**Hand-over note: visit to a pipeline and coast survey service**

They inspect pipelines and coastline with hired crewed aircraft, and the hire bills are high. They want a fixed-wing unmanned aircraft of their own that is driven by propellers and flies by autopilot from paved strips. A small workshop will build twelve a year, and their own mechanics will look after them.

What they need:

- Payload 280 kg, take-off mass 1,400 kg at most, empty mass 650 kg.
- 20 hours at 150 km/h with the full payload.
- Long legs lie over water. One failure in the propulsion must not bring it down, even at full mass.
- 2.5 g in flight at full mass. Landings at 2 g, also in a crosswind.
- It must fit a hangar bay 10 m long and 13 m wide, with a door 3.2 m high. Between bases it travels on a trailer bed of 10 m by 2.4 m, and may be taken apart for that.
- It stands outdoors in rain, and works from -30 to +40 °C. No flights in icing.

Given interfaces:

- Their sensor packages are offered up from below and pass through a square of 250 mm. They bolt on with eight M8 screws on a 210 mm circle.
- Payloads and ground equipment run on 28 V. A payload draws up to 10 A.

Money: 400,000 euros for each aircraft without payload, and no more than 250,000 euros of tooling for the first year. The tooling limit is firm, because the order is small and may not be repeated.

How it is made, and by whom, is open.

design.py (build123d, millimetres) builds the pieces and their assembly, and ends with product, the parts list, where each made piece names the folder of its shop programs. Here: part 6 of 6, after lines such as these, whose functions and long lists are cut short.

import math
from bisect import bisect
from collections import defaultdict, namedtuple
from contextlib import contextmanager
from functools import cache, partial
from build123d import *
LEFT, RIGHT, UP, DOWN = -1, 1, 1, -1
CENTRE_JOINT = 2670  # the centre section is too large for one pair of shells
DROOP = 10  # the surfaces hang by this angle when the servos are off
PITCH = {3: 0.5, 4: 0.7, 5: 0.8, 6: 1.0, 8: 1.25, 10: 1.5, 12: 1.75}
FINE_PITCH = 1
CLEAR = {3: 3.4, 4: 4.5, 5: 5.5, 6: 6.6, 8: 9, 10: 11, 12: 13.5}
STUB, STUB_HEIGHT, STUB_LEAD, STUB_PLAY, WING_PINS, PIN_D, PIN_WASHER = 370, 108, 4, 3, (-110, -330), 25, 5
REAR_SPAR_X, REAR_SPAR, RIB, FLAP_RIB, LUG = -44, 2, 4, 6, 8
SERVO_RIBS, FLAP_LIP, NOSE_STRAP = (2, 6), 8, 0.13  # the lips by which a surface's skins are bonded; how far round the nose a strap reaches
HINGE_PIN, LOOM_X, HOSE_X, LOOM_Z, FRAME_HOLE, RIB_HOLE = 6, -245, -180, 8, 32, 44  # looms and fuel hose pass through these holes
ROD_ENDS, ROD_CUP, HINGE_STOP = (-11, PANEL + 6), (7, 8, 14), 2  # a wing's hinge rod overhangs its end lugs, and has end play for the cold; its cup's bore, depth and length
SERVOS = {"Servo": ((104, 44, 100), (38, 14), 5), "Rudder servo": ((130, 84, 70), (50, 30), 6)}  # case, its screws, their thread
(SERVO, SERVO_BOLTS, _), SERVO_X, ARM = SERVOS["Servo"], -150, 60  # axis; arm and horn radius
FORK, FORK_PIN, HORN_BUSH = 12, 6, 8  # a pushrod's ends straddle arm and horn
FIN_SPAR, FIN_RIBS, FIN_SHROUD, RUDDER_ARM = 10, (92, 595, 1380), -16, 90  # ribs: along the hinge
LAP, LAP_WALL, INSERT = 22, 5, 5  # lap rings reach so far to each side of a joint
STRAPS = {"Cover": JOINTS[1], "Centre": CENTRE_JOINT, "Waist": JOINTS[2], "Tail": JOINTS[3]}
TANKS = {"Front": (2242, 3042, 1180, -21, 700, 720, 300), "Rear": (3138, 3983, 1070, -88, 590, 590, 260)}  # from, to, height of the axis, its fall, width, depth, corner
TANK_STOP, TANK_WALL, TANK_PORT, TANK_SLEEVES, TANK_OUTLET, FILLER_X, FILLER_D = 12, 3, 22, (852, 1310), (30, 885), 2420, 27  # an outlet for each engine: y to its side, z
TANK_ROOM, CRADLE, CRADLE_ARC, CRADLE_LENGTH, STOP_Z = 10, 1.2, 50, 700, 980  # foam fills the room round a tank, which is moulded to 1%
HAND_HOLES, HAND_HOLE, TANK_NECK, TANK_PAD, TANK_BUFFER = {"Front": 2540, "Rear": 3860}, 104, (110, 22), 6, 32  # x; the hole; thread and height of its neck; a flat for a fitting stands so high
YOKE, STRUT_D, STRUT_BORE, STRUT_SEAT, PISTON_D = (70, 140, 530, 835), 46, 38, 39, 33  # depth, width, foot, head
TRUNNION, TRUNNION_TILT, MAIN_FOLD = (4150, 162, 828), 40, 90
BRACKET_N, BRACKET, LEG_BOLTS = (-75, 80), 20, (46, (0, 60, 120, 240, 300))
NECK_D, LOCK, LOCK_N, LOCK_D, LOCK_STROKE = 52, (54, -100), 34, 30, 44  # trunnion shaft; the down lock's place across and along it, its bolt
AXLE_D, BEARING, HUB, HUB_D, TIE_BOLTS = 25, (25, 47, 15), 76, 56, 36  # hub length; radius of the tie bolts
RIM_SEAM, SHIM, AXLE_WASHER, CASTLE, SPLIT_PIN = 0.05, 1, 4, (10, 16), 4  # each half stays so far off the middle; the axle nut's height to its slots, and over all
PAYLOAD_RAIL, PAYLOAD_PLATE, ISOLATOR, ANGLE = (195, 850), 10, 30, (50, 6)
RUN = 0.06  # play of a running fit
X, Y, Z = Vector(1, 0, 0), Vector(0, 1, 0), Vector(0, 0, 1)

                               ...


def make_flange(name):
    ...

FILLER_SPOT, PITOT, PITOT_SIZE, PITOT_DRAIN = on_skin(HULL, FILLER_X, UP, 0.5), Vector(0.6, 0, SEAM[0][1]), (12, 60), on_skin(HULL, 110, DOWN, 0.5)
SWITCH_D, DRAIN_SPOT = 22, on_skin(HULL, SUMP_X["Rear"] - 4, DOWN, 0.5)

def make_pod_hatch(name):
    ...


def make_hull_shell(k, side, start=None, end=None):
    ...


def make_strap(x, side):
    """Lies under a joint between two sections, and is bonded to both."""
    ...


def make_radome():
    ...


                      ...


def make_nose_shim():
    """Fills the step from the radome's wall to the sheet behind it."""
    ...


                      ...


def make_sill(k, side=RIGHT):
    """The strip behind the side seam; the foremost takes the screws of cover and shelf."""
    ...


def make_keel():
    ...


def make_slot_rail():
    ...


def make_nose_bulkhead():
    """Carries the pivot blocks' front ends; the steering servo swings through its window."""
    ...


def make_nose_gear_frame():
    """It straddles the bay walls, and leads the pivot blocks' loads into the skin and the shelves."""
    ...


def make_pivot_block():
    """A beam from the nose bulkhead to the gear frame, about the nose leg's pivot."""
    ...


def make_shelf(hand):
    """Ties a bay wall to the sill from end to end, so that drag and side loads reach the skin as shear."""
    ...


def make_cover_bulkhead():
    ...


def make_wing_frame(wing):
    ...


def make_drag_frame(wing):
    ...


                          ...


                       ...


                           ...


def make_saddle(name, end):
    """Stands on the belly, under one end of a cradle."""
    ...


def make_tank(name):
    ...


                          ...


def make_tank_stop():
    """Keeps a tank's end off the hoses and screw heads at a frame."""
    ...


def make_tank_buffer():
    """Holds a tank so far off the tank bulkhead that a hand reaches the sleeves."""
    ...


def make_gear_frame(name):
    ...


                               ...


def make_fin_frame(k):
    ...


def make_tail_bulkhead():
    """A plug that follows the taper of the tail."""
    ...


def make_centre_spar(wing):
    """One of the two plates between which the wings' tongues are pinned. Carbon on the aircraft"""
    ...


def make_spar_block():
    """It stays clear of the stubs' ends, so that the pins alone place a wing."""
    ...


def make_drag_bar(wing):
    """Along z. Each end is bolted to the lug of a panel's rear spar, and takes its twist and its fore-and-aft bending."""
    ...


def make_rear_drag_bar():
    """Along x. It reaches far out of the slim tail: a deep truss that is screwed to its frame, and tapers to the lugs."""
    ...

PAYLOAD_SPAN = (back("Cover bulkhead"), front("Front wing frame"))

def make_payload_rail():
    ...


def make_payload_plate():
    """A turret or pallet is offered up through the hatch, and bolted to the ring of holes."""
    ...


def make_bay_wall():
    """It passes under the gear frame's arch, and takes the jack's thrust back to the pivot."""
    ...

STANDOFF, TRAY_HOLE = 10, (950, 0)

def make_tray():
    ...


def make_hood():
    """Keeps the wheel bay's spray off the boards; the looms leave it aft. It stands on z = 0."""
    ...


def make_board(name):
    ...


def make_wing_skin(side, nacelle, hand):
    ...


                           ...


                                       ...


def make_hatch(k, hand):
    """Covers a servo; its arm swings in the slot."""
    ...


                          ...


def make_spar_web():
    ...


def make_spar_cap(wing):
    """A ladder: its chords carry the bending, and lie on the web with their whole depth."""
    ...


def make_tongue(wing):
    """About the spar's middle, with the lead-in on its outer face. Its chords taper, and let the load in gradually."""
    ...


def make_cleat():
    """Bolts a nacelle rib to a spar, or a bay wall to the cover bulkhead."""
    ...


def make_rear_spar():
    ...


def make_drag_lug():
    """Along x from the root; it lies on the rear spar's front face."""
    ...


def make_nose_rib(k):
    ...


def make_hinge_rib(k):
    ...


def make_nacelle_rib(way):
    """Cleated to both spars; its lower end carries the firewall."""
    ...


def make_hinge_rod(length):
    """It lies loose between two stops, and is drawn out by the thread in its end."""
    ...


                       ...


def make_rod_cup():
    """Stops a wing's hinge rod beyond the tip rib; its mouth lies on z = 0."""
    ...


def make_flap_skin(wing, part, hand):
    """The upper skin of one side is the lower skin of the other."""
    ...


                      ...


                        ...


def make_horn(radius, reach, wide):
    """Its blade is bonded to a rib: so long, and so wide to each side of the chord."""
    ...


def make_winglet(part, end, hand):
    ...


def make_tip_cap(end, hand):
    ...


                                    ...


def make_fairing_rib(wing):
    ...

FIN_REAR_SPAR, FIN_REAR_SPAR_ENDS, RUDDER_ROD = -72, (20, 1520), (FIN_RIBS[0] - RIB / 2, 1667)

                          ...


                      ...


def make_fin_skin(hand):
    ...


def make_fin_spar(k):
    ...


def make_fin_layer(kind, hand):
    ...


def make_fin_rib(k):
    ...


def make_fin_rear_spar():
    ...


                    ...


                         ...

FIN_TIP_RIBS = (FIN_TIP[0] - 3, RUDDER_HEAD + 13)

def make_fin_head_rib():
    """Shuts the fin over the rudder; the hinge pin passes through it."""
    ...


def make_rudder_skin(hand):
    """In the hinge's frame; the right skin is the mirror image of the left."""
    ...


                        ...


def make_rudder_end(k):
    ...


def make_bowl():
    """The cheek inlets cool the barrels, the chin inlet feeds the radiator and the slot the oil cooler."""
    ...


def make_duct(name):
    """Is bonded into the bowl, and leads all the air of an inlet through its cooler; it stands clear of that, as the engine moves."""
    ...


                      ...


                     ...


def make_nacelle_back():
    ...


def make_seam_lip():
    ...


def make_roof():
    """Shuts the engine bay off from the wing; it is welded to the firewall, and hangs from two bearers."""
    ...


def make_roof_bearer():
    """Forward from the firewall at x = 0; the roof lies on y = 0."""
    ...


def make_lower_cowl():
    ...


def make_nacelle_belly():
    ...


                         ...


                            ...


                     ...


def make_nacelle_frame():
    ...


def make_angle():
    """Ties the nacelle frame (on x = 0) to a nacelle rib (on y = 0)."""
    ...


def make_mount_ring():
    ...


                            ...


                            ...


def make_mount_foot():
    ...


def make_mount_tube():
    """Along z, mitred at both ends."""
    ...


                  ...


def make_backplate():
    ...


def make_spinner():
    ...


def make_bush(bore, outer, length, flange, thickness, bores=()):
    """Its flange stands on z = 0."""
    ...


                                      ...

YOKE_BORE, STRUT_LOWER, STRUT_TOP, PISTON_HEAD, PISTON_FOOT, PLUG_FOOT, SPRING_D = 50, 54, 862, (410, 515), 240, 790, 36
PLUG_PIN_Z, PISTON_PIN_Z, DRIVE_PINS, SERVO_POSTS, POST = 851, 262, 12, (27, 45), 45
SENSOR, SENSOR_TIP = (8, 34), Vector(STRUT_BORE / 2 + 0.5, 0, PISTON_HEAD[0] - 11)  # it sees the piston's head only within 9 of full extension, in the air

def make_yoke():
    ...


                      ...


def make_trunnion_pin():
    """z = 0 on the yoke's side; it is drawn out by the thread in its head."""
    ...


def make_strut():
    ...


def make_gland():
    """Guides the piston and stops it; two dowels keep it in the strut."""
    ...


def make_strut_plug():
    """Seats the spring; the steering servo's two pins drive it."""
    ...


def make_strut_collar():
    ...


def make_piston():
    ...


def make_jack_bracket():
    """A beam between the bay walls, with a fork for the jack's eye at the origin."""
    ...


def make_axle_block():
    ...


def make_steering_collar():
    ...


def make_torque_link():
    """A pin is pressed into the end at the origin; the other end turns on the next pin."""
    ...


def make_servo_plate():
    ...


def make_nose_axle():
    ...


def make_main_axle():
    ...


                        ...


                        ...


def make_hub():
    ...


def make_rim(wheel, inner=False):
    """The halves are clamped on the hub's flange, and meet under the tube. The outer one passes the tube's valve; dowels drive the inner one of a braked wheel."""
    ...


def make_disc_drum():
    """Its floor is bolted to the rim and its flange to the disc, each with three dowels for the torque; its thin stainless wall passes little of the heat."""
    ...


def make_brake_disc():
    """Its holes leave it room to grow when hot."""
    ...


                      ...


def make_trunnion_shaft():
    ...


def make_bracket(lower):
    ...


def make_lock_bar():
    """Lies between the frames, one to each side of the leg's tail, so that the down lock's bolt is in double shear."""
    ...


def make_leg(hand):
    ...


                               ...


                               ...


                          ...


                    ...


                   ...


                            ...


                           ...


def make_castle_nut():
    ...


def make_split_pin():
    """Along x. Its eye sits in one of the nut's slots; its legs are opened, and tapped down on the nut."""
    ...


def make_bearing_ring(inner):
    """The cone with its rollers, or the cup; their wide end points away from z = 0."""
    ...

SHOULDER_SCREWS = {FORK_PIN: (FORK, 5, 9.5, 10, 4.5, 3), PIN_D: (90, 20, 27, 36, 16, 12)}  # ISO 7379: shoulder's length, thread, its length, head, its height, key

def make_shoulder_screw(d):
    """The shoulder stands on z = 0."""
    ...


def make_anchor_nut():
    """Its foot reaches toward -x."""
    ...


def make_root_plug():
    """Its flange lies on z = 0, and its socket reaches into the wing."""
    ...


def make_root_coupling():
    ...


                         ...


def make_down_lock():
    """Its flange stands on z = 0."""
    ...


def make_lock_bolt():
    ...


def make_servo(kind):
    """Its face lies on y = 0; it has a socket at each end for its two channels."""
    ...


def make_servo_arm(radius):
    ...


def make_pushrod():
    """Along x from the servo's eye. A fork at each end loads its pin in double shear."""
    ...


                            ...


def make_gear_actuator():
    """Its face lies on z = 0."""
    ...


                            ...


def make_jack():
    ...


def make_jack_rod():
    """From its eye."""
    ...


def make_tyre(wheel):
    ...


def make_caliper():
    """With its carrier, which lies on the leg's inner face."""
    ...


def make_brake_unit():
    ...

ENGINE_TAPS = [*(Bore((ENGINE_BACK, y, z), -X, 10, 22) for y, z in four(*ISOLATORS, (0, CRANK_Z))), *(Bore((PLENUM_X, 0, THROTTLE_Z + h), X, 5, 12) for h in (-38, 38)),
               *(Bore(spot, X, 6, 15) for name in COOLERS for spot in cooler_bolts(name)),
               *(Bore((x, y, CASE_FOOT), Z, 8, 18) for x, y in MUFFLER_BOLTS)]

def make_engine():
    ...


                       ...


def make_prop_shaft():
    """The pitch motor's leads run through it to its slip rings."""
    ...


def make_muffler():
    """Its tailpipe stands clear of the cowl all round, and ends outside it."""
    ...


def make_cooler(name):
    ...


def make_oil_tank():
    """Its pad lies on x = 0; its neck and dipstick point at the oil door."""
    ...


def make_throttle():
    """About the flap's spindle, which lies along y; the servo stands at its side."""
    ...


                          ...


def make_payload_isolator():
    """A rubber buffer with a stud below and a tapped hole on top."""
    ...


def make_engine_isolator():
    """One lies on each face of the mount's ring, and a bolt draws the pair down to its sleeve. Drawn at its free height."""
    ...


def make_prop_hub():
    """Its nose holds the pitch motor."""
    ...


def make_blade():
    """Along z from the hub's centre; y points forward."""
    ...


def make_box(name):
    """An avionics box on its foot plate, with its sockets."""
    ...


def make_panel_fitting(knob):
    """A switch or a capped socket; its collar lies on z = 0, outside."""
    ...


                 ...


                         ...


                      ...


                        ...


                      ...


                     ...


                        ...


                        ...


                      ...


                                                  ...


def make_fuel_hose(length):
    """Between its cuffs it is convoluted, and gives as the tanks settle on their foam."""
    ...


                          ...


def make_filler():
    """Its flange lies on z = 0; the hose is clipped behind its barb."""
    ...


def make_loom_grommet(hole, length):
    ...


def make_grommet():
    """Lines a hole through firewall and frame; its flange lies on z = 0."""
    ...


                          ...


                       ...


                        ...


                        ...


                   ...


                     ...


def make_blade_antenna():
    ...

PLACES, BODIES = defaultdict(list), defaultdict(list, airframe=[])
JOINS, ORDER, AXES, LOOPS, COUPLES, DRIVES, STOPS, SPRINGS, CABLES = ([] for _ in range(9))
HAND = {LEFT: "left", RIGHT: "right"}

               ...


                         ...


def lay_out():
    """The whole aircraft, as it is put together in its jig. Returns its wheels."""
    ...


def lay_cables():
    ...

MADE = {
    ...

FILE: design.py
    ("plywood", "varnished plywood"): ["Cover bulkhead", "Front drag frame", "Front tank ring", "Front fore saddle", "Front aft saddle", "Tank bulkhead", "Tank stop",
        "Rear tank ring", "Rear fore saddle", "Rear aft saddle", "Wheel bay bulkhead", "Rear drag frame", "Fairing rib", "Nose rib 1", "Nose rib 2",
        "Nose rib 3", "Nose rib 4", "Nose rib 5", "Nose rib 6", "Nose rib 7", "Nose rib 8", "Nacelle end rib"],
    ("spruce", "varnished spruce"): ["Tank buffer"],
    ("HDPE", "#e8e4d0 plastic"): ["Front tank", "Rear tank"],
    ("aluminium 5052-H32", "aluminium"): ["Front cradle", "Rear cradle", "Lower cover strap", "Upper cover strap", "Lower centre strap", "Upper centre strap",
        "Lower waist strap", "Upper waist strap", "Lower tail strap", "Upper tail strap", "Fin strap", "Nose strap left", "Nose strap right",
        "Bay shelf left", "Bay shelf right", "Nose liner left", "Box liner left", "Nose liner right", "Box liner right", "Fin liner right", "Fin liner left"],
    ("phosphor bronze", "bronze"): ["Trunnion bush", "Yoke bush", "Gland", "Strut bush"],
    ("alloy steel 42CrMo4", "nickel"): ["Trunnion shaft", "Main axle", "Strut", "Piston", "Trunnion pin", "Nose axle"],
    ("aluminium 5052-H32", "white paint"): ["Lower wing bay shell", "Lower centre shell", "Lower waist shell", "Lower tail shell", "Lower forward shell",
        "Upper wing bay shell", "Upper centre shell", "Upper waist shell", "Upper tail shell", "Fin skin right", "Fin skin left", "Rudder skin right",
        "Rudder skin left", "Rod cap", "Upper wing skin left", "Lower front wing skin left", "Root flap skin right", "Front middle flap skin right",
        "Root flap skin left", "Front middle flap skin left", "Front tip flap skin right", "Front tip flap skin left", "Upper wing skin right",
        "Lower front wing skin right", "Lower rear wing skin left", "Rear middle flap skin right", "Rear middle flap skin left", "Rear tip flap skin right",
        "Rear tip flap skin left", "Lower rear wing skin right", "Nacelle back", "Seam lip", "Nacelle belly", "Lower cowl", "Nose bowl", "Forward cover"],
    ("phenolic laminate", "#6b4a2b plastic"): ["Hatch doubler", "Rudder rib 1", "Rudder rib 2", "Rudder rib 3", "Flap rib 1", "Flap rib 2", "Flap rib 3",
        "Flap rib 4", "Flap rib 5", "Flap rib 6", "Flap rib 7", "Flap splice", "Flap rib 8", "Nacelle frame"],
    ("alloy steel 42CrMo4", "white paint"): ["Main leg left", "Main leg right"],
    ("stainless steel 304", "stainless steel"): ["Disc drum", "Axle washer", "Hinge stop", "Rudder hinge rod", "Wing hinge rod", "Pin washer", "Firewall",
        "Engine bay roof", "Isolator sleeve", "Snubbing washer"],
    ("stainless steel 420", "stainless steel"): ["Brake disc"],
    ("PA12", "white plastic"): ["Tail bulkhead", "Hood"],
    ("PC", "white plastic"): ["Nose ring", "Nose shim"],
    ("aluminium 6061-T6", "light grey paint"): ["Steering collar", "Yoke"],
    ("aluminium 6063-T6", "aluminium"): ["Upper spar flange", "Lower spar flange", "Fin spar flange"],
    ("PA12", "white paint"): ["Tail cone", "Fin hatch", "Fin cover", "Inner hatch left", "Outer hatch left", "Tip cap nose left", "Tip cap tail left",
        "Inner hatch right", "Outer hatch right", "Tip cap nose right", "Tip cap tail right", "Inner winglet nose left", "Outer winglet nose left",
        "Inner winglet tail left", "Outer winglet tail left", "Inner winglet nose right", "Outer winglet nose right", "Inner winglet tail right",
        "Outer winglet tail right", "Nacelle hatch", "Oil door", "Nacelle cone", "Spinner", "Gear hatch", "Payload hatch", "Pump hatch",
        "Filler hatch", "Probe hatch", "Upper tank hatch", "Lower tank hatch"],
    ("plywood", "white paint"): ["Fin head rib", "Rudder foot rib", "Rudder head rib", "Fin tip rib"],
    ("PC", "white paint"): ["Lower front fairing left", "Upper front fairing left", "Lower front fairing right", "Upper front fairing right",
        "Upper rear fairing left", "Lower rear fairing left", "Upper rear fairing right", "Lower rear fairing right", "Radome"],
    ("PC V0", "white plastic"): ["Cowl ring"],
    ("structural steel S355", "grey paint"): ["Mount ring", "Mount tube", "Mount foot"],
    ("PA12", "black plastic"): ["Radiator duct", "Oil cooler duct"],
    ("FR4", "green plastic"): ["Power board", "Flight computer"],
}


def thread(start, way, d, length, male=False, pitch=None):
    return {"male": male, "d": d, "pitch": pitch or PITCH[d], "from": listed(Vector(start)), "to": listed(Vector(start) + Vector(way) * length)}


def bought(what, grams, finish, *threads, material="aluminium"):
    return {"bought": what, "grams": grams, "finish": finish, "material": material, **({"threads": list(threads)} if threads else {})}


def standard(name):
    kind, size = name.rsplit(" ", 1)
    return {"bought": {"Screw": "ISO4762", "Button screw": "ISO7380", "Nut": "ISO7040", "Dowel": "ISO2338", "Washer": "ISO7089"}[kind] + " " + size}


ENGINE = "turbocharged flat-four piston aero motor 85 kW with 2.43:1 gearbox, four headers, shielded turbine, intake and charge pipes, starter and 28 V 40 A alternator"
PROPELLER = "two-blade propeller 1580 with 28 V pitch motor and pitch gearbox"
SERVO_UNIT = "redundant brushless servo 28 V 4 A 40 N m with {}"
ACTUATOR, JACK_UNIT = "rotary actuator 28 V 8 A 300 N m with planetary gearbox and brake", "linear actuator with ball screw 28 V 10 A 4 kN, with a brake, and an internal down lock that holds 45 kN"
LOCK_UNIT = "down-lock actuator 28 V 2 A 400 N with spring-closed bolt 30 x 44 and end switches"
TAPER = "sealed taper roller bearing 32005, 25 x 47 x 15"
THROTTLE = "throttle body 40 with servo 28 V 1 A"
RUDDER_UNIT = "redundant brushless servo 28 V 6 A 120 N m with bushed arm 90"
SERVO_THREADS, RUDDER_THREADS = ([thread((x, 0, z), -Y, d, 10) for x, z in four(*bolts)] for _, bolts, d in SERVOS.values())
CAP_THREAD = thread((0, 0, 0), -Z, TANK_NECK[0], 15, pitch=3)
BOUGHT = {
    "Engine": bought(ENGINE, 63500, "dark grey paint", *(thread(b.at, b.along, b.d, b.depth) for b in ENGINE_TAPS)),
    "Propeller shaft": bought(ENGINE, 3400, "steel", *(thread((x, y, 0), -Z, 8, 14) for x, y in prop_bolts()), material="steel"),
    "Muffler": bought("stainless muffler with heat shield", 2800, "stainless steel", material="stainless steel"),
    "Air filter": bought("clamp-on air filter, 50 neck", 180, "black rubber", material="rubber NBR"),
    "Engine controller": bought("twin-channel engine and propeller controller 28 V 3 A with CAN", 600, "black paint"),
    "Fuel valve": bought("firewall fuel shut-off valve 28 V 1 A", 220, "aluminium"),
    "Radiator": bought("coolant radiator 380 x 100", 1600, "black paint"),
    "Oil cooler": bought("oil cooler 240 x 52", 750, "black paint"),
    "Oil tank": bought("dry-sump oil tank 1.5 l", 1500, "aluminium", *(thread((0, 0, h), -X, 6, 14) for h in (-60, 60))),
    "Throttle": bought(THROTTLE, 650, "black paint"),
    "Throttle flap": bought(THROTTLE, 40, "brass", material="brass"),
    "Engine isolator": bought("half of a two-part engine mount, silicone 70 Shore A, 56 x 16, 16 bore, 1450 N/mm", 45, "black rubber", material="silicone"),
    "Payload isolator": bought("rubber buffer 50 x 30 M8, 70 Shore A, stud and nut, 3 kN", 110, "black rubber", thread((0, 0, 0), -Z, 8, 16, True), thread((0, 0, ISOLATOR), -Z, 8, 14), material="rubber NR"),
    "Propeller hub": bought(PROPELLER, 6500, "aluminium"),
    "Propeller blade": bought(PROPELLER, 1700, "dark grey paint", material="carbon laminate"),
    "Servo": bought(SERVO_UNIT.format("bushed arm 60"), 1150, "black paint", *SERVO_THREADS),
    "Servo arm": bought(SERVO_UNIT.format("bushed arm 60"), 50, "steel", material="steel"),
    "Rudder servo": bought(RUDDER_UNIT, 2300, "black paint", *RUDDER_THREADS),
    "Rudder servo arm": bought(RUDDER_UNIT, 65, "steel", material="steel"),
    "Steering servo": bought(SERVO_UNIT.format("pin coupling"), 1150, "black paint", *SERVO_THREADS),
    "Steering servo output": bought(SERVO_UNIT.format("pin coupling"), 130, "steel", material="steel"),
    "Pushrod": bought("pushrod 150 with two fork ends 6", 70, "stainless steel", material="stainless steel"),
    "Shoulder screw": bought("hardened shoulder screw ISO 7379 6 x 12 M5", 6, "zinc steel", thread((0, 0, 0), -Z, 5, SHOULDER_SCREWS[FORK_PIN][2], True), material="steel"),
    "Wing pin": bought("hardened shoulder screw ISO 7379 25 x 90 M20", 530, "zinc steel", thread((0, 0, 0), -Z, 20, SHOULDER_SCREWS[PIN_D][2], True, 2.5), material="steel"),
    "Horn bush": bought("steel-backed PTFE bush 6 x 8 x 4", 0.6, "steel", material="steel"),

    "Pin nut": bought("self-locking corner anchor nut M20", 90, "zinc steel", thread((0, 0, 0), Z, 20, 18, pitch=2.5), material="steel"),
    "Root plug": bought("flanged bayonet connector 44, keyed plug and socket, 28 V, four power contacts 150 A and 24 signal contacts", 190, "dark grey paint"),
    "Root coupling": bought("flanged dry-break fuel coupling, 8 bore", 60, "aluminium"),
    "Insert": bought("brass heat-set insert M4 x 5", 0.3, "brass", thread((0, 0, INSERT), -Z, 4, INSERT), material="brass"),
    "Strut spring": bought("oil-damped gas spring 36 x 295, stroke 66, 1.2 to 15 kN", 1100, "black paint", material="steel"),
    "Down lock": bought(LOCK_UNIT, 500, "black paint"),
    "Lock bolt": bought(LOCK_UNIT, 480, "steel", material="steel"),
    "Filler": bought("flush dry-break refuelling coupling with vent valve and barbed tail 25", 45, "white paint"),
    "Filler hose": bought("convoluted fuel hose with cuffs, FKM, 25 bore", 50, "black rubber", material="rubber FKM"),
    "Loom grommet": bought("rubber grommet 32, 29 bore", 3, "black rubber", material="rubber EPDM"),
    "Rib grommet": bought("rubber grommet 44, 41 bore", 3, "black rubber", material="rubber EPDM"),
    "Battery breaker": bought("battery master relay 28 V with two 80 A breakers, alternator diode, 200 A starter fuse and 10 A charging input", 450, "black plastic", material="PA6"),
    "Tapping screw": {"bought": "TAPPING 2.9x13"},
    "Gear actuator": bought(ACTUATOR, 2100, "black paint", *(thread((x, y, 0), Z, 6, 14) for x, y in actuator_bolts())),
    "Gear actuator output": bought(ACTUATOR, 150, "steel", material="steel"),
    "Jack": bought(JACK_UNIT, 2400, "aluminium"),
    "Jack rod": bought(JACK_UNIT, 1000, "chrome", material="steel"),
    "Bearing outer ring": bought(TAPER, 55, "steel", material="bearing steel"),
    "Bearing inner ring": bought(TAPER, 60, "steel", material="bearing steel"),
    "Bearing shim": bought("shim ring DIN 988 25 x 35, chosen from 1 to 1.8 thick", 4, "steel", material="steel"),
    "Castle nut": bought("thin castle nut DIN 979 M20 x 1.5", 45, "zinc steel", thread((0, 0, 0), Z, 20, CASTLE[0], pitch=1.5), material="steel"),
    "Split pin": {**bought("split pin ISO 1234 4 x 32", 4, "stainless steel", material="stainless steel"), "set": True},
    "Disc nut": bought("all-metal lock nut ISO 7042 M6", 3, "stainless steel", thread((0, 0, 0), Z, 6, 8), material="stainless steel"),
    "Main tyre": bought("aircraft tyre 320 x 116 for a 5 inch rim, with tube", 2600, "black rubber", material="rubber"),
    "Nose tyre": bought("aircraft tyre 250 x 90 for a 4 inch rim, with tube", 1300, "black rubber", material="rubber"),
    "Brake caliper": bought("hydraulic brake caliper with carrier", 650, "dark grey paint"),
    "Brake unit": bought("twin brake master cylinder with actuator 28 V 3 A", 900, "black paint"),
    "Fuel pump": bought("fuel pump with filter and check valve 28 V 2 A", 420, "aluminium"),
    "Tank fitting": bought("spin-weld tank fitting, 10 bore", 10, "#e8e4d0 plastic", material="HDPE"),
    "Tank boss": bought("spin-weld tank fitting with barbed tail 25, 18 bore", 12, "#e8e4d0 plastic", material="HDPE"),
    "Drain valve": bought("spin-weld fuel drain valve", 20, "#e8e4d0 plastic", material="HDPE"),
    "Tank neck": bought("weld-on tank neck M110 x 3, 96 bore", 65, "#e8e4d0 plastic", thread((0, 0, TANK_NECK[1]), -Z, TANK_NECK[0], 18, True, 3), material="HDPE"),
    "Tank cap": bought("screw cap M110 x 3 with FKM seal and one-way air inlet valve", 75, "black plastic", CAP_THREAD, material="HDPE"),
    "Level probe": bought("fuel level sensor 28 V, 590 long, on a screw cap M110 x 3 with FKM seal", 200, "black plastic", CAP_THREAD, material="HDPE"),
    "Hose clip": bought("worm-drive hose clip 25 to 40", 20, "stainless steel", material="stainless steel"),
    **{name: bought(f"closed-cell NBR foam 12, self-adhesive, {size}", grams, "black rubber", material="foam NBR")
       for name, size, grams in (("Front cradle pad", "700 x 630", 450), ("Rear cradle pad", "700 x 530", 380), ("Ring pad", "40 x 60", 3), ("Stop pad", "380 x 30", 12))},
    **{f"{part} core {hand}": bought(f"aluminium honeycomb 6 thick, cell 6, 50 kg/m3, cut to {size}", grams, "aluminium")
       for part, size, grams in (("Nose", "4646 x 310", 280), ("Box", "4646 x 263", 365), ("Fin", "1800 x 1100", 340)) for hand in HAND.values()},
    "Tank sleeve": bought("convoluted fuel hose with cuffs, FKM, 25 bore, 86 long", 40, "black rubber", material="rubber FKM"),
    "Grommet": bought("silicone firewall grommet 20, 13 bore", 7, "red rubber", material="silicone"),
    "Battery": bought("sealed aircraft battery 24 V 17 Ah", 9000, "black plastic", material="ABS"),
    "Radio": bought("data link radio 28 V 40 W", 800, "grey paint"),
    "Inertial unit": bought("inertial and satellite navigation unit 28 V 8 W with two isolated serial ports", 700, "orange paint"),
    "Air data unit": bought("air data unit 28 V 2 W with pitot and static inlets, water traps and two isolated serial ports", 200, "black paint"),
    "Pitot head": bought("flush pitot head 12 with drain and self-regulating heater 28 V 40 W", 30, "stainless steel", material="stainless steel"),
    "Static port": bought("flush static port 24 with hose tail 5", 3, "white paint"),
    "Ground switch": bought("sealed two-pole safety switch 28 V 2 A with key, 22 panel hole", 60, "red plastic", thread((0, 0, 0), -Z, SWITCH_D, 12, True, 1), material="PA6"),
    "Master switch": bought("sealed two-pole master switch 28 V 2 A with key, 22 panel hole", 60, "black plastic", thread((0, 0, 0), -Z, SWITCH_D, 12, True, 1), material="PA6"),
    "Charging socket": bought("capped four-pole ground power and charging socket 28 V 10 A, 22 panel hole", 40, "black plastic", thread((0, 0, 0), -Z, SWITCH_D, 12, True, 1), material="PA6"),
    "Bus tie": bought("bus tie breaker 28 V 60 A", 120, "black plastic", material="PA6"),
    "Switch nut": bought("panel nut M22 x 1", 8, "zinc steel", thread((0, 0, 0), Z, SWITCH_D, 4, pitch=1), material="steel"),
    "Contactor": bought("sealed contactor 28 V 100 A", 180, "black plastic", material="PA6"),
    "Payload socket": bought("flanged bayonet connector 44, keyed plug and socket, 28 V 30 A with CAN", 190, "dark grey paint"),
    "Ground sensor": bought("sealed inductive proximity sensor M8 x 1, 28 V, range 1.5, for weight on wheels", 15, "stainless steel", thread((0, 0, 0), Z, SENSOR[0], SENSOR[1] - 8, True, FINE_PITCH),
                            material="stainless steel"),
    "Sensor nut": {"bought": "ISO4035 M8x1"},
    "Board spacer": bought("spacer 3.2 x 6 x 10", 0.3, "white plastic", material="PA6"),
    "Satellite antenna": bought("satellite navigation antenna 56", 60, "white plastic", material="ASA"),
    "Blade antenna": bought("swept blade antenna 345", 330, "white paint"),
    "Beacon": bought("anti-collision beacon 28 V 10 W", 70, "#3a1412 plastic", material="PC"),
    "Red tip lamp": bought("navigation lamp red 28 V 3 W", 20, "red plastic", material="PC"),
    "Green tip lamp": bought("navigation lamp green 28 V 3 W", 20, "green plastic", material="PC"),
}


def show():
    hands = HAND.values()
    running = lambda turns: {f"{hand} propeller": 360 * turns for hand in hands}
    servos = lambda **angles: {f"{hand} {surface} servo": pair[k] - DROOP for surface, pair in angles.items() for k, hand in enumerate(hands)}
    folded = next(axis["range"][1] for axis in AXES if axis["name"] == "nose jack")
    return [{"move": {**running(2), **servos(aileron=(-15, 25), elevon=(-20, 20)), "rudder servo": 25, "steering": 30, **{f"{hand} throttle": 30 for hand in hands}}, "seconds": 1.2},
            {"move": {**running(5), **servos(aileron=(25, -15), elevon=(20, -20)), "rudder servo": -25, "steering": -30}, "seconds": 1.2, "steady": True},
            {"move": {**running(9), **servos(flap=(25, 25), aileron=(0, 0), elevator=(-20, -20), elevon=(-20, -20)), "rudder servo": 0, "steering": 0, "roll": 1500,
                      **{f"{hand} throttle": 80 for hand in hands}}, "seconds": 1.4, "steady": True},
            {"move": {**running(10), **{f"{hand} down lock": LOCK_STROKE for hand in hands}}, "seconds": 0.5, "steady": True},
            {"move": {**running(14), **servos(flap=(0, 0), elevator=(0, 0), elevon=(0, 0)), "nose jack": folded, **{f"{hand} main gear": MAIN_FOLD for hand in hands},
                      **{f"{hand} blade pitch": 20 for hand in hands}}, "seconds": 2, "steady": True}]


if __name__ == "__main__":
    wheels = lay_out()
    lay_cables()
    assembly = Compound(children=[
        *copies("Front wing frame", make_wing_frame("front")),  # Front wing frame
        *copies("Loom grommet", make_loom_grommet(FRAME_HOLE, 10)),  # Loom grommet
        *copies("Front centre spar", make_centre_spar("front")),  # Front centre spar
        *copies("Spar block", make_spar_block()),  # Spar block
        *copies("Dowel 10x80", make_dowel(10, 80)),  # Dowel 10x80
        *copies("Screw M10x110", make_cap_screw(10, 110)),  # Screw M10x110
        *copies("Nut M10", make_nut(10)),  # Nut M10
        *copies("Pin nut", make_anchor_nut()),  # Pin nut
        *copies("Screw M5x12", make_cap_screw(5, 12)),  # Screw M5x12
        *copies("Fuel pump", make_pump()),  # Fuel pump
        *copies("Screw M5x10", make_cap_screw(5, 10)),  # Screw M5x10
        *copies("Payload rail", make_payload_rail()),  # Payload rail
        *copies("Screw M8x25", make_cap_screw(8, 25)),  # Screw M8x25
        *copies("Cover bulkhead", make_cover_bulkhead()),  # Cover bulkhead
        *copies("Washer M8", make_washer(8)),  # Washer M8
        *copies("Screw M8x30", make_cap_screw(8, 30)),  # Screw M8x30
        *copies("Payload isolator", make_payload_isolator()),  # Payload isolator
        *copies("Payload plate", make_payload_plate()),  # Payload plate
        *copies("Screw M8x20", make_cap_screw(8, 20)),  # Screw M8x20
        *copies("Payload socket", make_root_plug()),  # Payload socket
        *copies("Screw M3x8", make_cap_screw(3, 8)),  # Screw M3x8
        *copies("Front drag frame", make_drag_frame("front")),  # Front drag frame
        *copies("Stop pad", make_pad(380, 30)),  # Stop pad
        *copies("Front tank", make_tank("Front")),  # Front tank
        *copies("Tank boss", make_tank_boss()),  # Tank boss
        *copies("Tank fitting", make_tank_fitting()),  # Tank fitting
        *copies("Front cradle", make_cradle("Front")),  # Front cradle
        *copies("Front cradle pad", make_cradle_pad("Front")),  # Front cradle pad
        *copies("Front tank ring", make_tank_ring("Front")),  # Front tank ring
        *copies("Ring pad", make_pad(40, 60, TANK_ROOM + 1)),  # Ring pad
        *copies("Front fore saddle", make_saddle("Front", "fore")),  # Front fore saddle
        *copies("Front aft saddle", make_saddle("Front", "aft")),  # Front aft saddle
        *copies("Filler hose", make_fuel_hose(filler_hose_length())),  # Filler hose
        *copies("Tank sleeve", make_tank_sleeve()),  # Tank sleeve
        *copies("Hose clip", make_hose_clip()),  # Hose clip
        *copies("Tank bulkhead", make_tank_bulkhead()),  # Tank bulkhead
        *copies("Tank stop", make_tank_stop()),  # Tank stop
        *copies("Rear tank", make_tank("Rear")),  # Rear tank
        *copies("Rear cradle", make_cradle("Rear")),  # Rear cradle
        *copies("Rear cradle pad", make_cradle_pad("Rear")),  # Rear cradle pad
        *copies("Rear tank ring", make_tank_ring("Rear")),  # Rear tank ring
        *copies("Rear fore saddle", make_saddle("Rear", "fore")),  # Rear fore saddle
        *copies("Rear aft saddle", make_saddle("Rear", "aft")),  # Rear aft saddle
        *copies("Drain valve", make_drain_valve()),  # Drain valve
        *copies("Level probe", make_level_probe()),  # Level probe
        *copies("Tank neck", make_tank_neck()),  # Tank neck
        *copies("Tank cap", make_tank_cap()),  # Tank cap
        *copies("Tank buffer", make_tank_buffer()),  # Tank buffer
        *copies("Gear frame", make_gear_frame("Gear frame")),  # Gear frame
        *copies("Lower bracket", make_bracket(True)),  # Lower bracket
        *copies("Trunnion bush", make_bush(40 + RUN, 46, BRACKET, 54, 3)),  # Trunnion bush
        *copies("Gear actuator", make_gear_actuator()),  # Gear actuator
        *copies("Gear actuator output", make_actuator_output()),  # Gear actuator output
        *copies("Screw M6x30", make_cap_screw(6, 30)),  # Screw M6x30
        *copies("Trunnion shaft", make_trunnion_shaft()),  # Trunnion shaft
        *copies("Upper bracket", make_bracket(False)),  # Upper bracket
        *copies("Lock bar", make_lock_bar()),  # Lock bar
        *copies("Trunnion frame", make_gear_frame("Trunnion frame")),  # Trunnion frame
        *copies("Screw M10x30", make_cap_screw(10, 30)),  # Screw M10x30
        *copies("Brake unit", make_brake_unit()),  # Brake unit
        *copies("Screw M5x14", make_cap_screw(5, 14)),  # Screw M5x14
        *copies("Centre sill", make_sill(1)),  # Centre sill
        *copies("Wheel bay bulkhead", make_wheel_bay_bulkhead()),  # Wheel bay bulkhead
        *copies("Rear wing frame", make_wing_frame("rear")),  # Rear wing frame
        *copies("Rear drag frame", make_drag_frame("rear")),  # Rear drag frame
        *copies("Lower cover strap", make_strap(STRAPS["Cover"], DOWN)),  # Lower cover strap
        *copies("Upper cover strap", make_strap(STRAPS["Cover"], UP)),  # Upper cover strap
        *copies("Lower centre strap", make_strap(STRAPS["Centre"], DOWN)),  # Lower centre strap
        *copies("Upper centre strap", make_strap(STRAPS["Centre"], UP)),  # Upper centre strap
        *copies("Lower waist strap", make_strap(STRAPS["Waist"], DOWN)),  # Lower waist strap
        *copies("Upper waist strap", make_strap(STRAPS["Waist"], UP)),  # Upper waist strap
        *copies("Lower tail strap", make_strap(STRAPS["Tail"], DOWN)),  # Lower tail strap
        *copies("Upper tail strap", make_strap(STRAPS["Tail"], UP)),  # Upper tail strap
        *copies("Waist sill", make_sill(2)),  # Waist sill
        *copies("Keel", make_keel()),  # Keel
        *copies("Slot rail", make_slot_rail()),  # Slot rail
        *copies("Lower wing bay shell", make_hull_shell(1, DOWN, end=CENTRE_JOINT)),  # Lower wing bay shell
        *copies("Hatch doubler", make_hatch_doubler()),  # Hatch doubler
        *copies("Lower centre shell", make_hull_shell(1, DOWN, start=CENTRE_JOINT)),  # Lower centre shell
        *copies("Lower waist shell", make_hull_shell(2, DOWN)),  # Lower waist shell
        *copies("Rear centre spar", make_centre_spar("rear")),  # Rear centre spar
        *copies("Main leg left", make_leg(LEFT)),  # Main leg left
        *copies("Screw M12x35", make_cap_screw(12, 35)),  # Screw M12x35
        *copies("Down lock", make_down_lock()),  # Down lock
        *copies("Lock bolt", make_lock_bolt()),  # Lock bolt
        *copies("Screw M6x16", make_cap_screw(6, 16)),  # Screw M6x16
        *copies("Main axle", make_main_axle()),  # Main axle
        *copies("Wheel hub", make_hub()),  # Wheel hub
        *copies("Bearing outer ring", make_bearing_ring(False)),  # Bearing outer ring
        *copies("Bearing inner ring", make_bearing_ring(True)),  # Bearing inner ring
        *copies("Main rim", make_rim("Main")),  # Main rim
        *copies("Inner main rim", make_rim("Main", True)),  # Inner main rim
        *copies("Bearing shim", make_sleeve(AXLE_D + 0.1, 35, SHIM)),  # Bearing shim
        *copies("Axle spacer", make_axle_spacer()),  # Axle spacer
        *copies("Main tyre", make_tyre("Main")),  # Main tyre
        *copies("Disc drum", make_disc_drum()),  # Disc drum
        *copies("Brake disc", make_brake_disc()),  # Brake disc
        *copies("Dowel 6x10", make_dowel(6, 10)),  # Dowel 6x10
        *copies("Dowel 6x18", make_dowel(6, 18)),  # Dowel 6x18
        *copies("Disc nut", make_nut(6, (10, 8))),  # Disc nut
        *copies("Axle washer", make_axle_washer()),  # Axle washer
        *copies("Castle nut", make_castle_nut()),  # Castle nut
        *copies("Split pin", make_split_pin()),  # Split pin
        *copies("Brake caliper", make_caliper()),  # Brake caliper
        *copies("Screw M8x35", make_cap_screw(8, 35)),  # Screw M8x35
        *copies("Main leg right", make_leg(RIGHT)),  # Main leg right
        *copies("Front fin frame", make_fin_frame(0)),  # Front fin frame
        *copies("Front fin spar", make_fin_spar(0)),  # Front fin spar
        *copies("Nut M8", make_nut(8)),  # Nut M8
        *copies("Rear fin frame", make_fin_frame(1)),  # Rear fin frame
        *copies("Rear fin spar", make_fin_spar(1)),  # Rear fin spar
        *copies("Tail bulkhead", make_tail_bulkhead()),  # Tail bulkhead
        *copies("Tail sill", make_sill(3)),  # Tail sill
        *copies("Lower tail shell", make_hull_shell(3, DOWN)),  # Lower tail shell
        *copies("Bay wall", make_bay_wall()),  # Bay wall
        *copies("Pivot block", make_pivot_block()),  # Pivot block
        *copies("Nose gear frame", make_nose_gear_frame()),  # Nose gear frame
        *copies("Bay shelf left", make_shelf(LEFT)),  # Bay shelf left
        *copies("Bay shelf right", make_shelf(RIGHT)),  # Bay shelf right
        *copies("Nose bulkhead", make_nose_bulkhead()),  # Nose bulkhead
        *copies("Cover sill left", make_sill(0, LEFT)),  # Cover sill left
        *copies("Cover sill right", make_sill(0, RIGHT)),  # Cover sill right
        *copies("Lower forward shell", make_hull_shell(0, DOWN)),  # Lower forward shell
        *copies("Nose ring", make_nose_ring()),  # Nose ring
        *copies("Insert", make_insert()),  # Insert
        *copies("Nose shim", make_nose_shim()),  # Nose shim
        *copies("Yoke bush", make_yoke_bush()),  # Yoke bush
        *copies("Strut", make_strut()),  # Strut
        *copies("Gland", make_gland()),  # Gland
        *copies("Dowel 5x10", make_dowel(5, 10)),  # Dowel 5x10
        *copies("Steering collar", make_steering_collar()),  # Steering collar
        *copies("Dowel 6x14", make_dowel(6, 14)),  # Dowel 6x14
        *copies("Piston", make_piston()),  # Piston
        *copies("Axle block", make_axle_block()),  # Axle block
        *copies("Dowel 8x40", make_dowel(8, 40)),  # Dowel 8x40
        *copies("Strut spring", make_strut_spring()),  # Strut spring
        *copies("Yoke", make_yoke()),  # Yoke
        *copies("Strut bush", make_bush(STRUT_D + 0.1, YOKE_BORE, 30, 58, 4)),  # Strut bush
        *copies("Strut collar", make_strut_collar()),  # Strut collar
        *copies("Strut plug", make_strut_plug()),  # Strut plug
        *copies("Dowel 8x55", make_dowel(8, 55)),  # Dowel 8x55
        *copies("Servo post", make_sleeve(CLEAR[5], 10, POST)),  # Servo post
        *copies("Servo plate", make_servo_plate()),  # Servo plate
        *copies("Steering servo", make_servo("Servo")),  # Steering servo
        *copies("Steering servo output", make_steering_output()),  # Steering servo output
        *copies("Screw M5x60", make_cap_screw(5, 60)),  # Screw M5x60
        *copies("Trunnion pin", make_trunnion_pin()),  # Trunnion pin
        *copies("Torque link", make_torque_link()),  # Torque link
        *copies("Ground sensor", make_ground_sensor()),  # Ground sensor
        *copies("Sensor nut", make_nut(SENSOR[0], (13, 4))),  # Sensor nut
        *copies("Nose axle", make_nose_axle()),  # Nose axle
        *copies("Nose rim", make_rim("Nose")),  # Nose rim
        *copies("Inner nose rim", make_rim("Nose", True)),  # Inner nose rim
        *copies("Nose tyre", make_tyre("Nose")),  # Nose tyre
        *copies("Screw M6x25", make_cap_screw(6, 25)),  # Screw M6x25
        *copies("Nut M6", make_nut(6)),  # Nut M6
        *copies("Jack", make_jack()),  # Jack
        *copies("Jack rod", make_jack_rod()),  # Jack rod
        *copies("Dowel 12x32", make_dowel(12, 32)),  # Dowel 12x32
        *copies("Jack bracket", make_jack_bracket()),  # Jack bracket
        *copies("Dowel 12x60", make_dowel(12, 60)),  # Dowel 12x60
        *copies("Upper wing bay shell", make_hull_shell(1, UP, end=CENTRE_JOINT)),  # Upper wing bay shell
        *copies("Upper centre shell", make_hull_shell(1, UP, start=CENTRE_JOINT)),  # Upper centre shell
        *copies("Upper waist shell", make_hull_shell(2, UP)),  # Upper waist shell
        *copies("Ground switch", make_panel_fitting(9)),  # Ground switch
        *copies("Master switch", make_panel_fitting(7)),  # Master switch
        *copies("Charging socket", make_panel_fitting(13)),  # Charging socket
        *copies("Switch nut", make_nut(SWITCH_D, (27, 4))),  # Switch nut
        *copies("Upper tail shell", make_hull_shell(3, UP)),  # Upper tail shell
        *copies("Tail cone", make_tail_cone()),  # Tail cone
        *copies("Fin rib 1", make_fin_rib(0)),  # Fin rib 1
        *copies("Fin rib 2", make_fin_rib(1)),  # Fin rib 2
        *copies("Fin rib 3", make_fin_rib(2)),  # Fin rib 3
        *copies("Fin rear spar", make_fin_rear_spar()),  # Fin rear spar
        *copies("Hinge stop", make_hinge_stop()),  # Hinge stop
        *copies("Fin skin right", make_fin_skin(RIGHT)),  # Fin skin right
        *copies("Fin head rib", make_fin_head_rib()),  # Fin head rib
        *copies("Fin strap", make_fin_strap()),  # Fin strap
        *copies("Fin core right", make_fin_layer("core", RIGHT)),  # Fin core right
        *copies("Fin liner right", make_fin_layer("liner", RIGHT)),  # Fin liner right
        *copies("Fin core left", make_fin_layer("core", LEFT)),  # Fin core left
        *copies("Fin liner left", make_fin_layer("liner", LEFT)),  # Fin liner left
        *copies("Fin skin left", make_fin_skin(LEFT)),  # Fin skin left
        *copies("Rudder servo", make_servo("Rudder servo")),  # Rudder servo
        *copies("Rudder servo arm", make_servo_arm(RUDDER_ARM)),  # Rudder servo arm
        *copies("Screw M6x12", make_cap_screw(6, 12)),  # Screw M6x12
        *copies("Fin hatch", make_fin_hatch(RIGHT)),  # Fin hatch
        *copies("Tapping screw", make_tapping_screw()),  # Tapping screw
        *copies("Fin cover", make_fin_hatch(LEFT)),  # Fin cover
        *copies("Rudder skin right", make_rudder_skin(RIGHT)),  # Rudder skin right
        *copies("Rudder rib 1", make_rudder_rib(0)),  # Rudder rib 1
        *copies("Rudder rib 2", make_rudder_rib(1)),  # Rudder rib 2
        *copies("Rudder rib 3", make_rudder_rib(2)),  # Rudder rib 3
        *copies("Rudder foot rib", make_rudder_end(0)),  # Rudder foot rib
        *copies("Rudder head rib", make_rudder_end(1)),  # Rudder head rib
        *copies("Rudder horn", make_horn(RUDDER_ARM, 200, 30)),  # Rudder horn
        *copies("Rudder skin left", make_rudder_skin(LEFT)),  # Rudder skin left
        *copies("Fin tip rib", make_fin_tip_rib(FIN_TIP_RIBS[0])),  # Fin tip rib
        *copies("Rudder hinge rod", make_hinge_rod(RUDDER_ROD[1] - RUDDER_ROD[0])),  # Rudder hinge rod
        *copies("Rod cap", make_rod_cap()),  # Rod cap
        *copies("Pushrod", make_pushrod()),  # Pushrod
        *copies("Shoulder screw", make_shoulder_screw(FORK_PIN)),  # Shoulder screw
        *copies("Nut M5", make_nut(5)),  # Nut M5
        *copies("Horn bush", make_sleeve(FORK_PIN + 0.05, HORN_BUSH, RIB)),  # Horn bush
        *copies("Front drag bar", make_drag_bar("front")),  # Front drag bar
        *copies("Fairing rib", make_fairing_rib("front")),  # Fairing rib
        *copies("Lower front fairing left", make_fairing("front", DOWN, LEFT)),  # Lower front fairing left
        *copies("Spar web", make_spar_web()),  # Spar web
        *copies("Spar cap", make_spar_cap("front")),  # Spar cap
        *copies("Tongue", make_tongue("front")),  # Tongue
        *copies("Dowel 10x40", make_dowel(10, 40)),  # Dowel 10x40
        *copies("Screw M6x55", make_cap_screw(6, 55)),  # Screw M6x55
        *copies("Nose rib 1", make_nose_rib(0)),  # Nose rib 1
        *copies("Hinge rib 1", make_hinge_rib(0)),  # Hinge rib 1
        *copies("Nose rib 2", make_nose_rib(1)),  # Nose rib 2
        *copies("Hinge rib 2", make_hinge_rib(1)),  # Hinge rib 2
        *copies("Nose rib 3", make_nose_rib(2)),  # Nose rib 3
        *copies("Hinge rib 3", make_hinge_rib(2)),  # Hinge rib 3
        *copies("Nose rib 4", make_nose_rib(3)),  # Nose rib 4
        *copies("Hinge rib 4", make_hinge_rib(3)),  # Hinge rib 4
        *copies("Nose rib 5", make_nose_rib(4)),  # Nose rib 5
        *copies("Hinge rib 5", make_hinge_rib(4)),  # Hinge rib 5
        *copies("Nose rib 6", make_nose_rib(5)),  # Nose rib 6
        *copies("Hinge rib 6", make_hinge_rib(5)),  # Hinge rib 6
        *copies("Nose rib 7", make_nose_rib(6)),  # Nose rib 7
        *copies("Hinge rib 7", make_hinge_rib(6)),  # Hinge rib 7
        *copies("Nose rib 8", make_nose_rib(7)),  # Nose rib 8
        *copies("Hinge rib 8", make_hinge_rib(7)),  # Hinge rib 8
        *copies("Inner nacelle rib", make_nacelle_rib(-1)),  # Inner nacelle rib
        *copies("Outer nacelle rib", make_nacelle_rib(1)),  # Outer nacelle rib
        *copies("Rib grommet", make_loom_grommet(RIB_HOLE, 6)),  # Rib grommet
        *copies("Root plug", make_root_plug()),  # Root plug
        *copies("Root coupling", make_root_coupling()),  # Root coupling
        *copies("Drag lug", make_drag_lug()),  # Drag lug
        *copies("Rear spar", make_rear_spar()),  # Rear spar
        *copies("Cleat", make_cleat()),  # Cleat
        *copies("Screw M6x20", make_cap_screw(6, 20)),  # Screw M6x20
        *copies("Screw M6x60", make_cap_screw(6, 60)),  # Screw M6x60
        *copies("Servo", make_servo("Servo")),  # Servo
        *copies("Servo arm", make_servo_arm(ARM)),  # Servo arm
        *copies("Upper wing skin left", make_wing_skin(UP, False, LEFT)),  # Upper wing skin left
        *copies("Nose core left", make_wing_layer("Nose", "core", LEFT)),  # Nose core left
        *copies("Nose liner left", make_wing_layer("Nose", "liner", LEFT)),  # Nose liner left
        *copies("Box core left", make_wing_layer("Box", "core", LEFT)),  # Box core left
        *copies("Box liner left", make_wing_layer("Box", "liner", LEFT)),  # Box liner left
        *copies("Nose core right", make_wing_layer("Nose", "core", RIGHT)),  # Nose core right
        *copies("Nose liner right", make_wing_layer("Nose", "liner", RIGHT)),  # Nose liner right
        *copies("Box core right", make_wing_layer("Box", "core", RIGHT)),  # Box core right
        *copies("Box liner right", make_wing_layer("Box", "liner", RIGHT)),  # Box liner right
        *copies("Upper spar flange", make_flange("Upper")),  # Upper spar flange
        *copies("Lower spar flange", make_flange("Lower")),  # Lower spar flange
        *copies("Fin spar flange", make_flange("Fin")),  # Fin spar flange
        *copies("Nose strap left", make_nose_strap(LEFT)),  # Nose strap left
        *copies("Lower front wing skin left", make_wing_skin(DOWN, True, LEFT)),  # Lower front wing skin left
        *copies("Inner hatch left", make_hatch(SERVO_RIBS[0], LEFT)),  # Inner hatch left
        *copies("Outer hatch left", make_hatch(SERVO_RIBS[1], LEFT)),  # Outer hatch left
        *copies("Root flap skin right", make_flap_skin("front", "root", RIGHT)),  # Root flap skin right
        *copies("Front middle flap skin right", make_flap_skin("front", "middle", RIGHT)),  # Front middle flap skin right
        *copies("Flap rib 1", make_flap_rib(0)),  # Flap rib 1
        *copies("Flap rib 2", make_flap_rib(1)),  # Flap rib 2
        *copies("Flap rib 3", make_flap_rib(2)),  # Flap rib 3
        *copies("Horn", make_horn(ARM, 80, 11)),  # Horn
        *copies("Flap rib 4", make_flap_rib(3)),  # Flap rib 4
        *copies("Flap rib 5", make_flap_rib(4)),  # Flap rib 5
        *copies("Flap rib 6", make_flap_rib(5)),  # Flap rib 6
        *copies("Flap rib 7", make_flap_rib(6)),  # Flap rib 7
        *copies("Flap splice", make_flap_splice()),  # Flap splice
        *copies("Root flap skin left", make_flap_skin("front", "root", LEFT)),  # Root flap skin left
        *copies("Front middle flap skin left", make_flap_skin("front", "middle", LEFT)),  # Front middle flap skin left
        *copies("Front tip flap skin right", make_flap_skin("front", "tip", RIGHT)),  # Front tip flap skin right
        *copies("Flap rib 8", make_flap_rib(7)),  # Flap rib 8
        *copies("Front tip flap skin left", make_flap_skin("front", "tip", LEFT)),  # Front tip flap skin left
        *copies("Rod cup", make_rod_cup()),  # Rod cup
        *copies("Wing hinge rod", make_hinge_rod(ROD_ENDS[1] - ROD_ENDS[0])),  # Wing hinge rod
        *copies("Tip cap nose left", make_tip_cap(-1, LEFT)),  # Tip cap nose left
        *copies("Tip cap tail left", make_tip_cap(1, LEFT)),  # Tip cap tail left
        *copies("Red tip lamp", make_tip_lamp()),  # Red tip lamp
        *copies("Pin washer", make_sleeve(PIN_D + 0.5, 44, PIN_WASHER)),  # Pin washer
        *copies("Wing pin", make_shoulder_screw(PIN_D)),  # Wing pin
        *copies("Screw M12x60", make_cap_screw(12, 60)),  # Screw M12x60
        *copies("Nut M12", make_nut(12)),  # Nut M12
        *copies("Upper front fairing left", make_fairing("front", UP, LEFT)),  # Upper front fairing left
        *copies("Lower front fairing right", make_fairing("front", DOWN, RIGHT)),  # Lower front fairing right
        *copies("Upper wing skin right", make_wing_skin(UP, False, RIGHT)),  # Upper wing skin right
        *copies("Nose strap right", make_nose_strap(RIGHT)),  # Nose strap right
        *copies("Lower front wing skin right", make_wing_skin(DOWN, True, RIGHT)),  # Lower front wing skin right
        *copies("Inner hatch right", make_hatch(SERVO_RIBS[0], RIGHT)),  # Inner hatch right
        *copies("Outer hatch right", make_hatch(SERVO_RIBS[1], RIGHT)),  # Outer hatch right
        *copies("Tip cap nose right", make_tip_cap(-1, RIGHT)),  # Tip cap nose right
        *copies("Tip cap tail right", make_tip_cap(1, RIGHT)),  # Tip cap tail right
        *copies("Green tip lamp", make_tip_lamp()),  # Green tip lamp
        *copies("Upper front fairing right", make_fairing("front", UP, RIGHT)),  # Upper front fairing right
        *copies("Rear drag bar", make_rear_drag_bar()),  # Rear drag bar
        *copies("Washer M10", make_washer(10)),  # Washer M10
        *copies("Upper rear fairing left", make_fairing("rear", UP, LEFT)),  # Upper rear fairing left
        *copies("Rear wing spar cap", make_spar_cap("rear")),  # Rear wing spar cap
        *copies("Rear tongue", make_tongue("rear")),  # Rear tongue
        *copies("Lower rear wing skin left", make_wing_skin(DOWN, False, LEFT)),  # Lower rear wing skin left
        *copies("Rear middle flap skin right", make_flap_skin("rear", "middle", RIGHT)),  # Rear middle flap skin right
        *copies("Rear middle flap skin left", make_flap_skin("rear", "middle", LEFT)),  # Rear middle flap skin left
        *copies("Rear tip flap skin right", make_flap_skin("rear", "tip", RIGHT)),  # Rear tip flap skin right
        *copies("Rear tip flap skin left", make_flap_skin("rear", "tip", LEFT)),  # Rear tip flap skin left
        *copies("Inner winglet nose left", make_winglet("inner", -1, LEFT)),  # Inner winglet nose left
        *copies("Outer winglet nose left", make_winglet("outer", -1, LEFT)),  # Outer winglet nose left
        *copies("Inner winglet tail left", make_winglet("inner", 1, LEFT)),  # Inner winglet tail left
        *copies("Outer winglet tail left", make_winglet("outer", 1, LEFT)),  # Outer winglet tail left
        *copies("Lower rear fairing left", make_fairing("rear", DOWN, LEFT)),  # Lower rear fairing left
        *copies("Upper rear fairing right", make_fairing("rear", UP, RIGHT)),  # Upper rear fairing right
        *copies("Lower rear wing skin right", make_wing_skin(DOWN, False, RIGHT)),  # Lower rear wing skin right
        *copies("Inner winglet nose right", make_winglet("inner", -1, RIGHT)),  # Inner winglet nose right
        *copies("Outer winglet nose right", make_winglet("outer", -1, RIGHT)),  # Outer winglet nose right
        *copies("Inner winglet tail right", make_winglet("inner", 1, RIGHT)),  # Inner winglet tail right
        *copies("Outer winglet tail right", make_winglet("outer", 1, RIGHT)),  # Outer winglet tail right
        *copies("Lower rear fairing right", make_fairing("rear", DOWN, RIGHT)),  # Lower rear fairing right
        *copies("Nacelle back", make_nacelle_back()),  # Nacelle back
        *copies("Seam lip", make_seam_lip()),  # Seam lip
        *copies("Nacelle angle", make_angle()),  # Nacelle angle
        *copies("Nacelle frame", make_nacelle_frame()),  # Nacelle frame
        *copies("Fuel valve", make_box("Fuel valve")),  # Fuel valve
        *copies("Engine controller", make_box("Engine controller")),  # Engine controller
        *copies("Screw M4x8", make_cap_screw(4, 8)),  # Screw M4x8
        *copies("Firewall", make_firewall()),  # Firewall
        *copies("Engine bay roof", make_roof()),  # Engine bay roof
        *copies("Roof bearer", make_roof_bearer()),  # Roof bearer
        *copies("Screw M5x35", make_cap_screw(5, 35)),  # Screw M5x35
        *copies("Screw M10x60", make_cap_screw(10, 60)),  # Screw M10x60
        *copies("Grommet", make_grommet()),  # Grommet
        *copies("Cowl ring", make_cowl_ring()),  # Cowl ring
        *copies("Mount ring", make_mount_ring()),  # Mount ring
        *copies("Mount tube", make_mount_tube()),  # Mount tube
        *copies("Mount foot", make_mount_foot()),  # Mount foot
        *copies("Engine", make_engine()),  # Engine
        *copies("Propeller shaft", make_prop_shaft()),  # Propeller shaft
        *copies("Engine isolator", make_engine_isolator()),  # Engine isolator
        *copies("Isolator sleeve", make_isolator_sleeve()),  # Isolator sleeve
        *copies("Snubbing washer", make_snubbing_washer()),  # Snubbing washer
        *copies("Air filter", make_air_filter()),  # Air filter
        *copies("Throttle", make_throttle()),  # Throttle
        *copies("Throttle flap", make_throttle_flap()),  # Throttle flap
        *copies("Screw M10x40", make_cap_screw(10, 40)),  # Screw M10x40
        *copies("Oil tank", make_oil_tank()),  # Oil tank
        *copies("Washer M6", make_washer(6)),  # Washer M6
        *copies("Screw M6x35", make_cap_screw(6, 35)),  # Screw M6x35
        *copies("Muffler", make_muffler()),  # Muffler
        *copies("Radiator", make_cooler("Radiator")),  # Radiator
        *copies("Screw M6x50", make_cap_screw(6, 50)),  # Screw M6x50
        *copies("Oil cooler", make_cooler("Oil cooler")),  # Oil cooler
        *copies("Nacelle end rib", make_nacelle_end_rib()),  # Nacelle end rib
        *copies("Nacelle belly", make_nacelle_belly()),  # Nacelle belly
        *copies("Nacelle hatch", make_pod_hatch("Nacelle")),  # Nacelle hatch
        *copies("Oil door", make_oil_door()),  # Oil door
        *copies("Nacelle cone", make_nacelle_cone()),  # Nacelle cone
        *copies("Lower cowl", make_lower_cowl()),  # Lower cowl
        *copies("Nose bowl", make_bowl()),  # Nose bowl
        *copies("Radiator duct", make_duct("Radiator")),  # Radiator duct
        *copies("Oil cooler duct", make_duct("Oil cooler")),  # Oil cooler duct
        *copies("Button screw M4x8", make_button_screw(8)),  # Button screw M4x8

        *copies("Button screw M4x12", make_button_screw(12)),  # Button screw M4x12
        *copies("Backplate", make_backplate()),  # Backplate
        *copies("Propeller hub", make_prop_hub()),  # Propeller hub
        *copies("Propeller blade", make_blade()),  # Propeller blade
        *copies("Screw M8x90", make_cap_screw(8, 90)),  # Screw M8x90
        *copies("Spinner", make_spinner()),  # Spinner
        *copies("Gear hatch", make_pod_hatch("Gear")),  # Gear hatch
        *copies("Payload hatch", make_pod_hatch("Payload")),  # Payload hatch
        *copies("Pump hatch", make_pod_hatch("Pump")),  # Pump hatch
        *copies("Filler hatch", make_pod_hatch("Filler")),  # Filler hatch
        *copies("Probe hatch", make_pod_hatch("Probe")),  # Probe hatch
        *copies("Upper tank hatch", make_pod_hatch("Upper tank")),  # Upper tank hatch
        *copies("Lower tank hatch", make_pod_hatch("Lower tank")),  # Lower tank hatch
        *copies("Tray", make_tray()),  # Tray
        *copies("Board spacer", make_sleeve(3.2, 6, STANDOFF)),  # Board spacer
        *copies("Power board", make_board("Power board")),  # Power board
        *copies("Screw M3x16", make_cap_screw(3, 16)),  # Screw M3x16
        *copies("Flight computer", make_board("Flight computer")),  # Flight computer
        *copies("Hood", make_hood()),  # Hood
        *copies("Battery", make_box("Battery")),  # Battery
        *copies("Radio", make_box("Radio")),  # Radio
        *copies("Inertial unit", make_box("Inertial unit")),  # Inertial unit
        *copies("Air data unit", make_box("Air data unit")),  # Air data unit
        *copies("Battery breaker", make_box("Battery breaker")),  # Battery breaker
        *copies("Contactor", make_box("Contactor")),  # Contactor
        *copies("Bus tie", make_box("Bus tie")),  # Bus tie
        *copies("Forward cover", make_hull_shell(0, UP)),  # Forward cover
        *copies("Radome", make_radome()),  # Radome
        *copies("Pitot head", make_pitot_head()),  # Pitot head
        *copies("Static port", make_static_port()),  # Static port
        *copies("Button screw M4x10", make_button_screw(10)),  # Button screw M4x10
        *copies("Satellite antenna", make_gps_antenna()),  # Satellite antenna
        *copies("Blade antenna", make_blade_antenna()),  # Blade antenna
        *copies("Filler", make_filler()),  # Filler
        *copies("Beacon", make_beacon()),  # Beacon
    ])

    made = {name: {"folder": name.lower().replace(" ", "_"), "material": material, "finish": finish} for (material, finish), names in MADE.items() for name in names}
    product = {
        "name": "Tandem-wing twin-engine unmanned aircraft",
        "yearly": 12,
        "pieces": {name: made.get(name) or BOUGHT.get(name) or standard(name) for name in PLACES},
        "bodies": dict(BODIES),
        "joins": JOINS,
        # The holes for a spar's dowels are reamed through its stacked plates, and those for the wing pins with the panel rigged in its centre spar
        "tolerances": {"together": [["Spar web", "Spar cap"], ["Spar cap", "Tongue"], ["Tongue", "Front centre spar"], ["Front centre spar", "Spar block"],
                                    ["Spar web", "Rear wing spar cap"], ["Rear wing spar cap", "Rear tongue"], ["Rear tongue", "Rear centre spar"], ["Rear centre spar", "Spar block"]]},
        "joints": AXES,
        "loops": LOOPS,
        "couples": COUPLES,
        "stops": STOPS,
        "springs": SPRINGS,
        "drives": DRIVES,
        "rolls": {"along": [-1, 0, 0], "wheels": wheels},
        "tools": [{"on": "Payload plate-1", "at": [sum(PAYLOAD_SPAN) / 2, 0, PAYLOAD_RAIL[1] + ISOLATOR + PAYLOAD_PLATE], "payload_kg": 280}],
        "balances": True,
        # Supply: each side has its own 28 V bus and power board, fed through 80 A breakers by its alternator (40 A) and its battery (24 V 17 Ah);
        # a lead of its own, fused at 200 A, runs from the breaker box to the starter. These leads end on M5 studs, rated 85 A.
        # The master switch on the right flank works both battery relays; with it off, nothing is live but the charging socket beside it (10 A to each battery).
        # A 100 A contactor on each side feeds the drives. A 60 A bus tie joins the two, so that one side flies the other's servos if a contactor drops (29 A, 45 A at their peaks).
        # Each branch has a fuse and a latching socket with two 9 A contacts for each pole, and carries both CAN buses:
        #   engine 10 A: engine controller (3 A), which works ignition, starter relay, sensors, throttle servo (1 A), fuel valve (1 A) and, over slip rings, the pitch motor (4 A)
        #   front wing 15 A: flap and aileron servos (4 A each, 6 A peak, with their own drivers and position sensors), tip lamp
        #   rear wing 15 A: elevator and elevon servos (4 A each, 6 A peak)
        #   tail 10 A: on the left the rudder servo (6 A, 9 A peak), on the right the wheel brake unit (3 A) and the beacon
        #   main gear 15 A: actuator (8 A, 12 A peak, with its brake and end switches) and down lock (2 A)
        #   nose 15 A: on the left the steering servo and the ground sensor, on the right the jack (10 A, 15 A peak, with its brake and down lock) and the pitot heater (1.5 A)
        #   fuel 5 A: main and standby pump (2 A each); on the left the level probe
        #   link: joins the CAN buses of the two boards, and carries no power
        # Ahead of the contactor:
        #   avionics 5 A: flight computer (60 V converter; 5 V and 3.3 V on its board), which feeds a radio, and has a port of its own on the inertial and the air data unit
        #   payload 15 A: on the right, to the socket in the payload plate
        # The ground switch on the right flank opens both contactors: pumps and drives stop, the fuel valves shut, and the controllers earth the ignition.
        "cables": CABLES,
        "order": ORDER,
        "show": show(),
        "spec": {"size": [8900, 11500, None], "grams": 650000, "volts": 28,
                 "flows": [{"of": "fuel", "bar": 0.1, "in": listed(FILLER_SPOT[0] - FILLER_SPOT[1] * 40), "out": [TANKS["Front"][0] - 20, side * TANK_OUTLET[0], TANK_OUTLET[1]], "bore": 8} for side in (LEFT, RIGHT)]},
    }
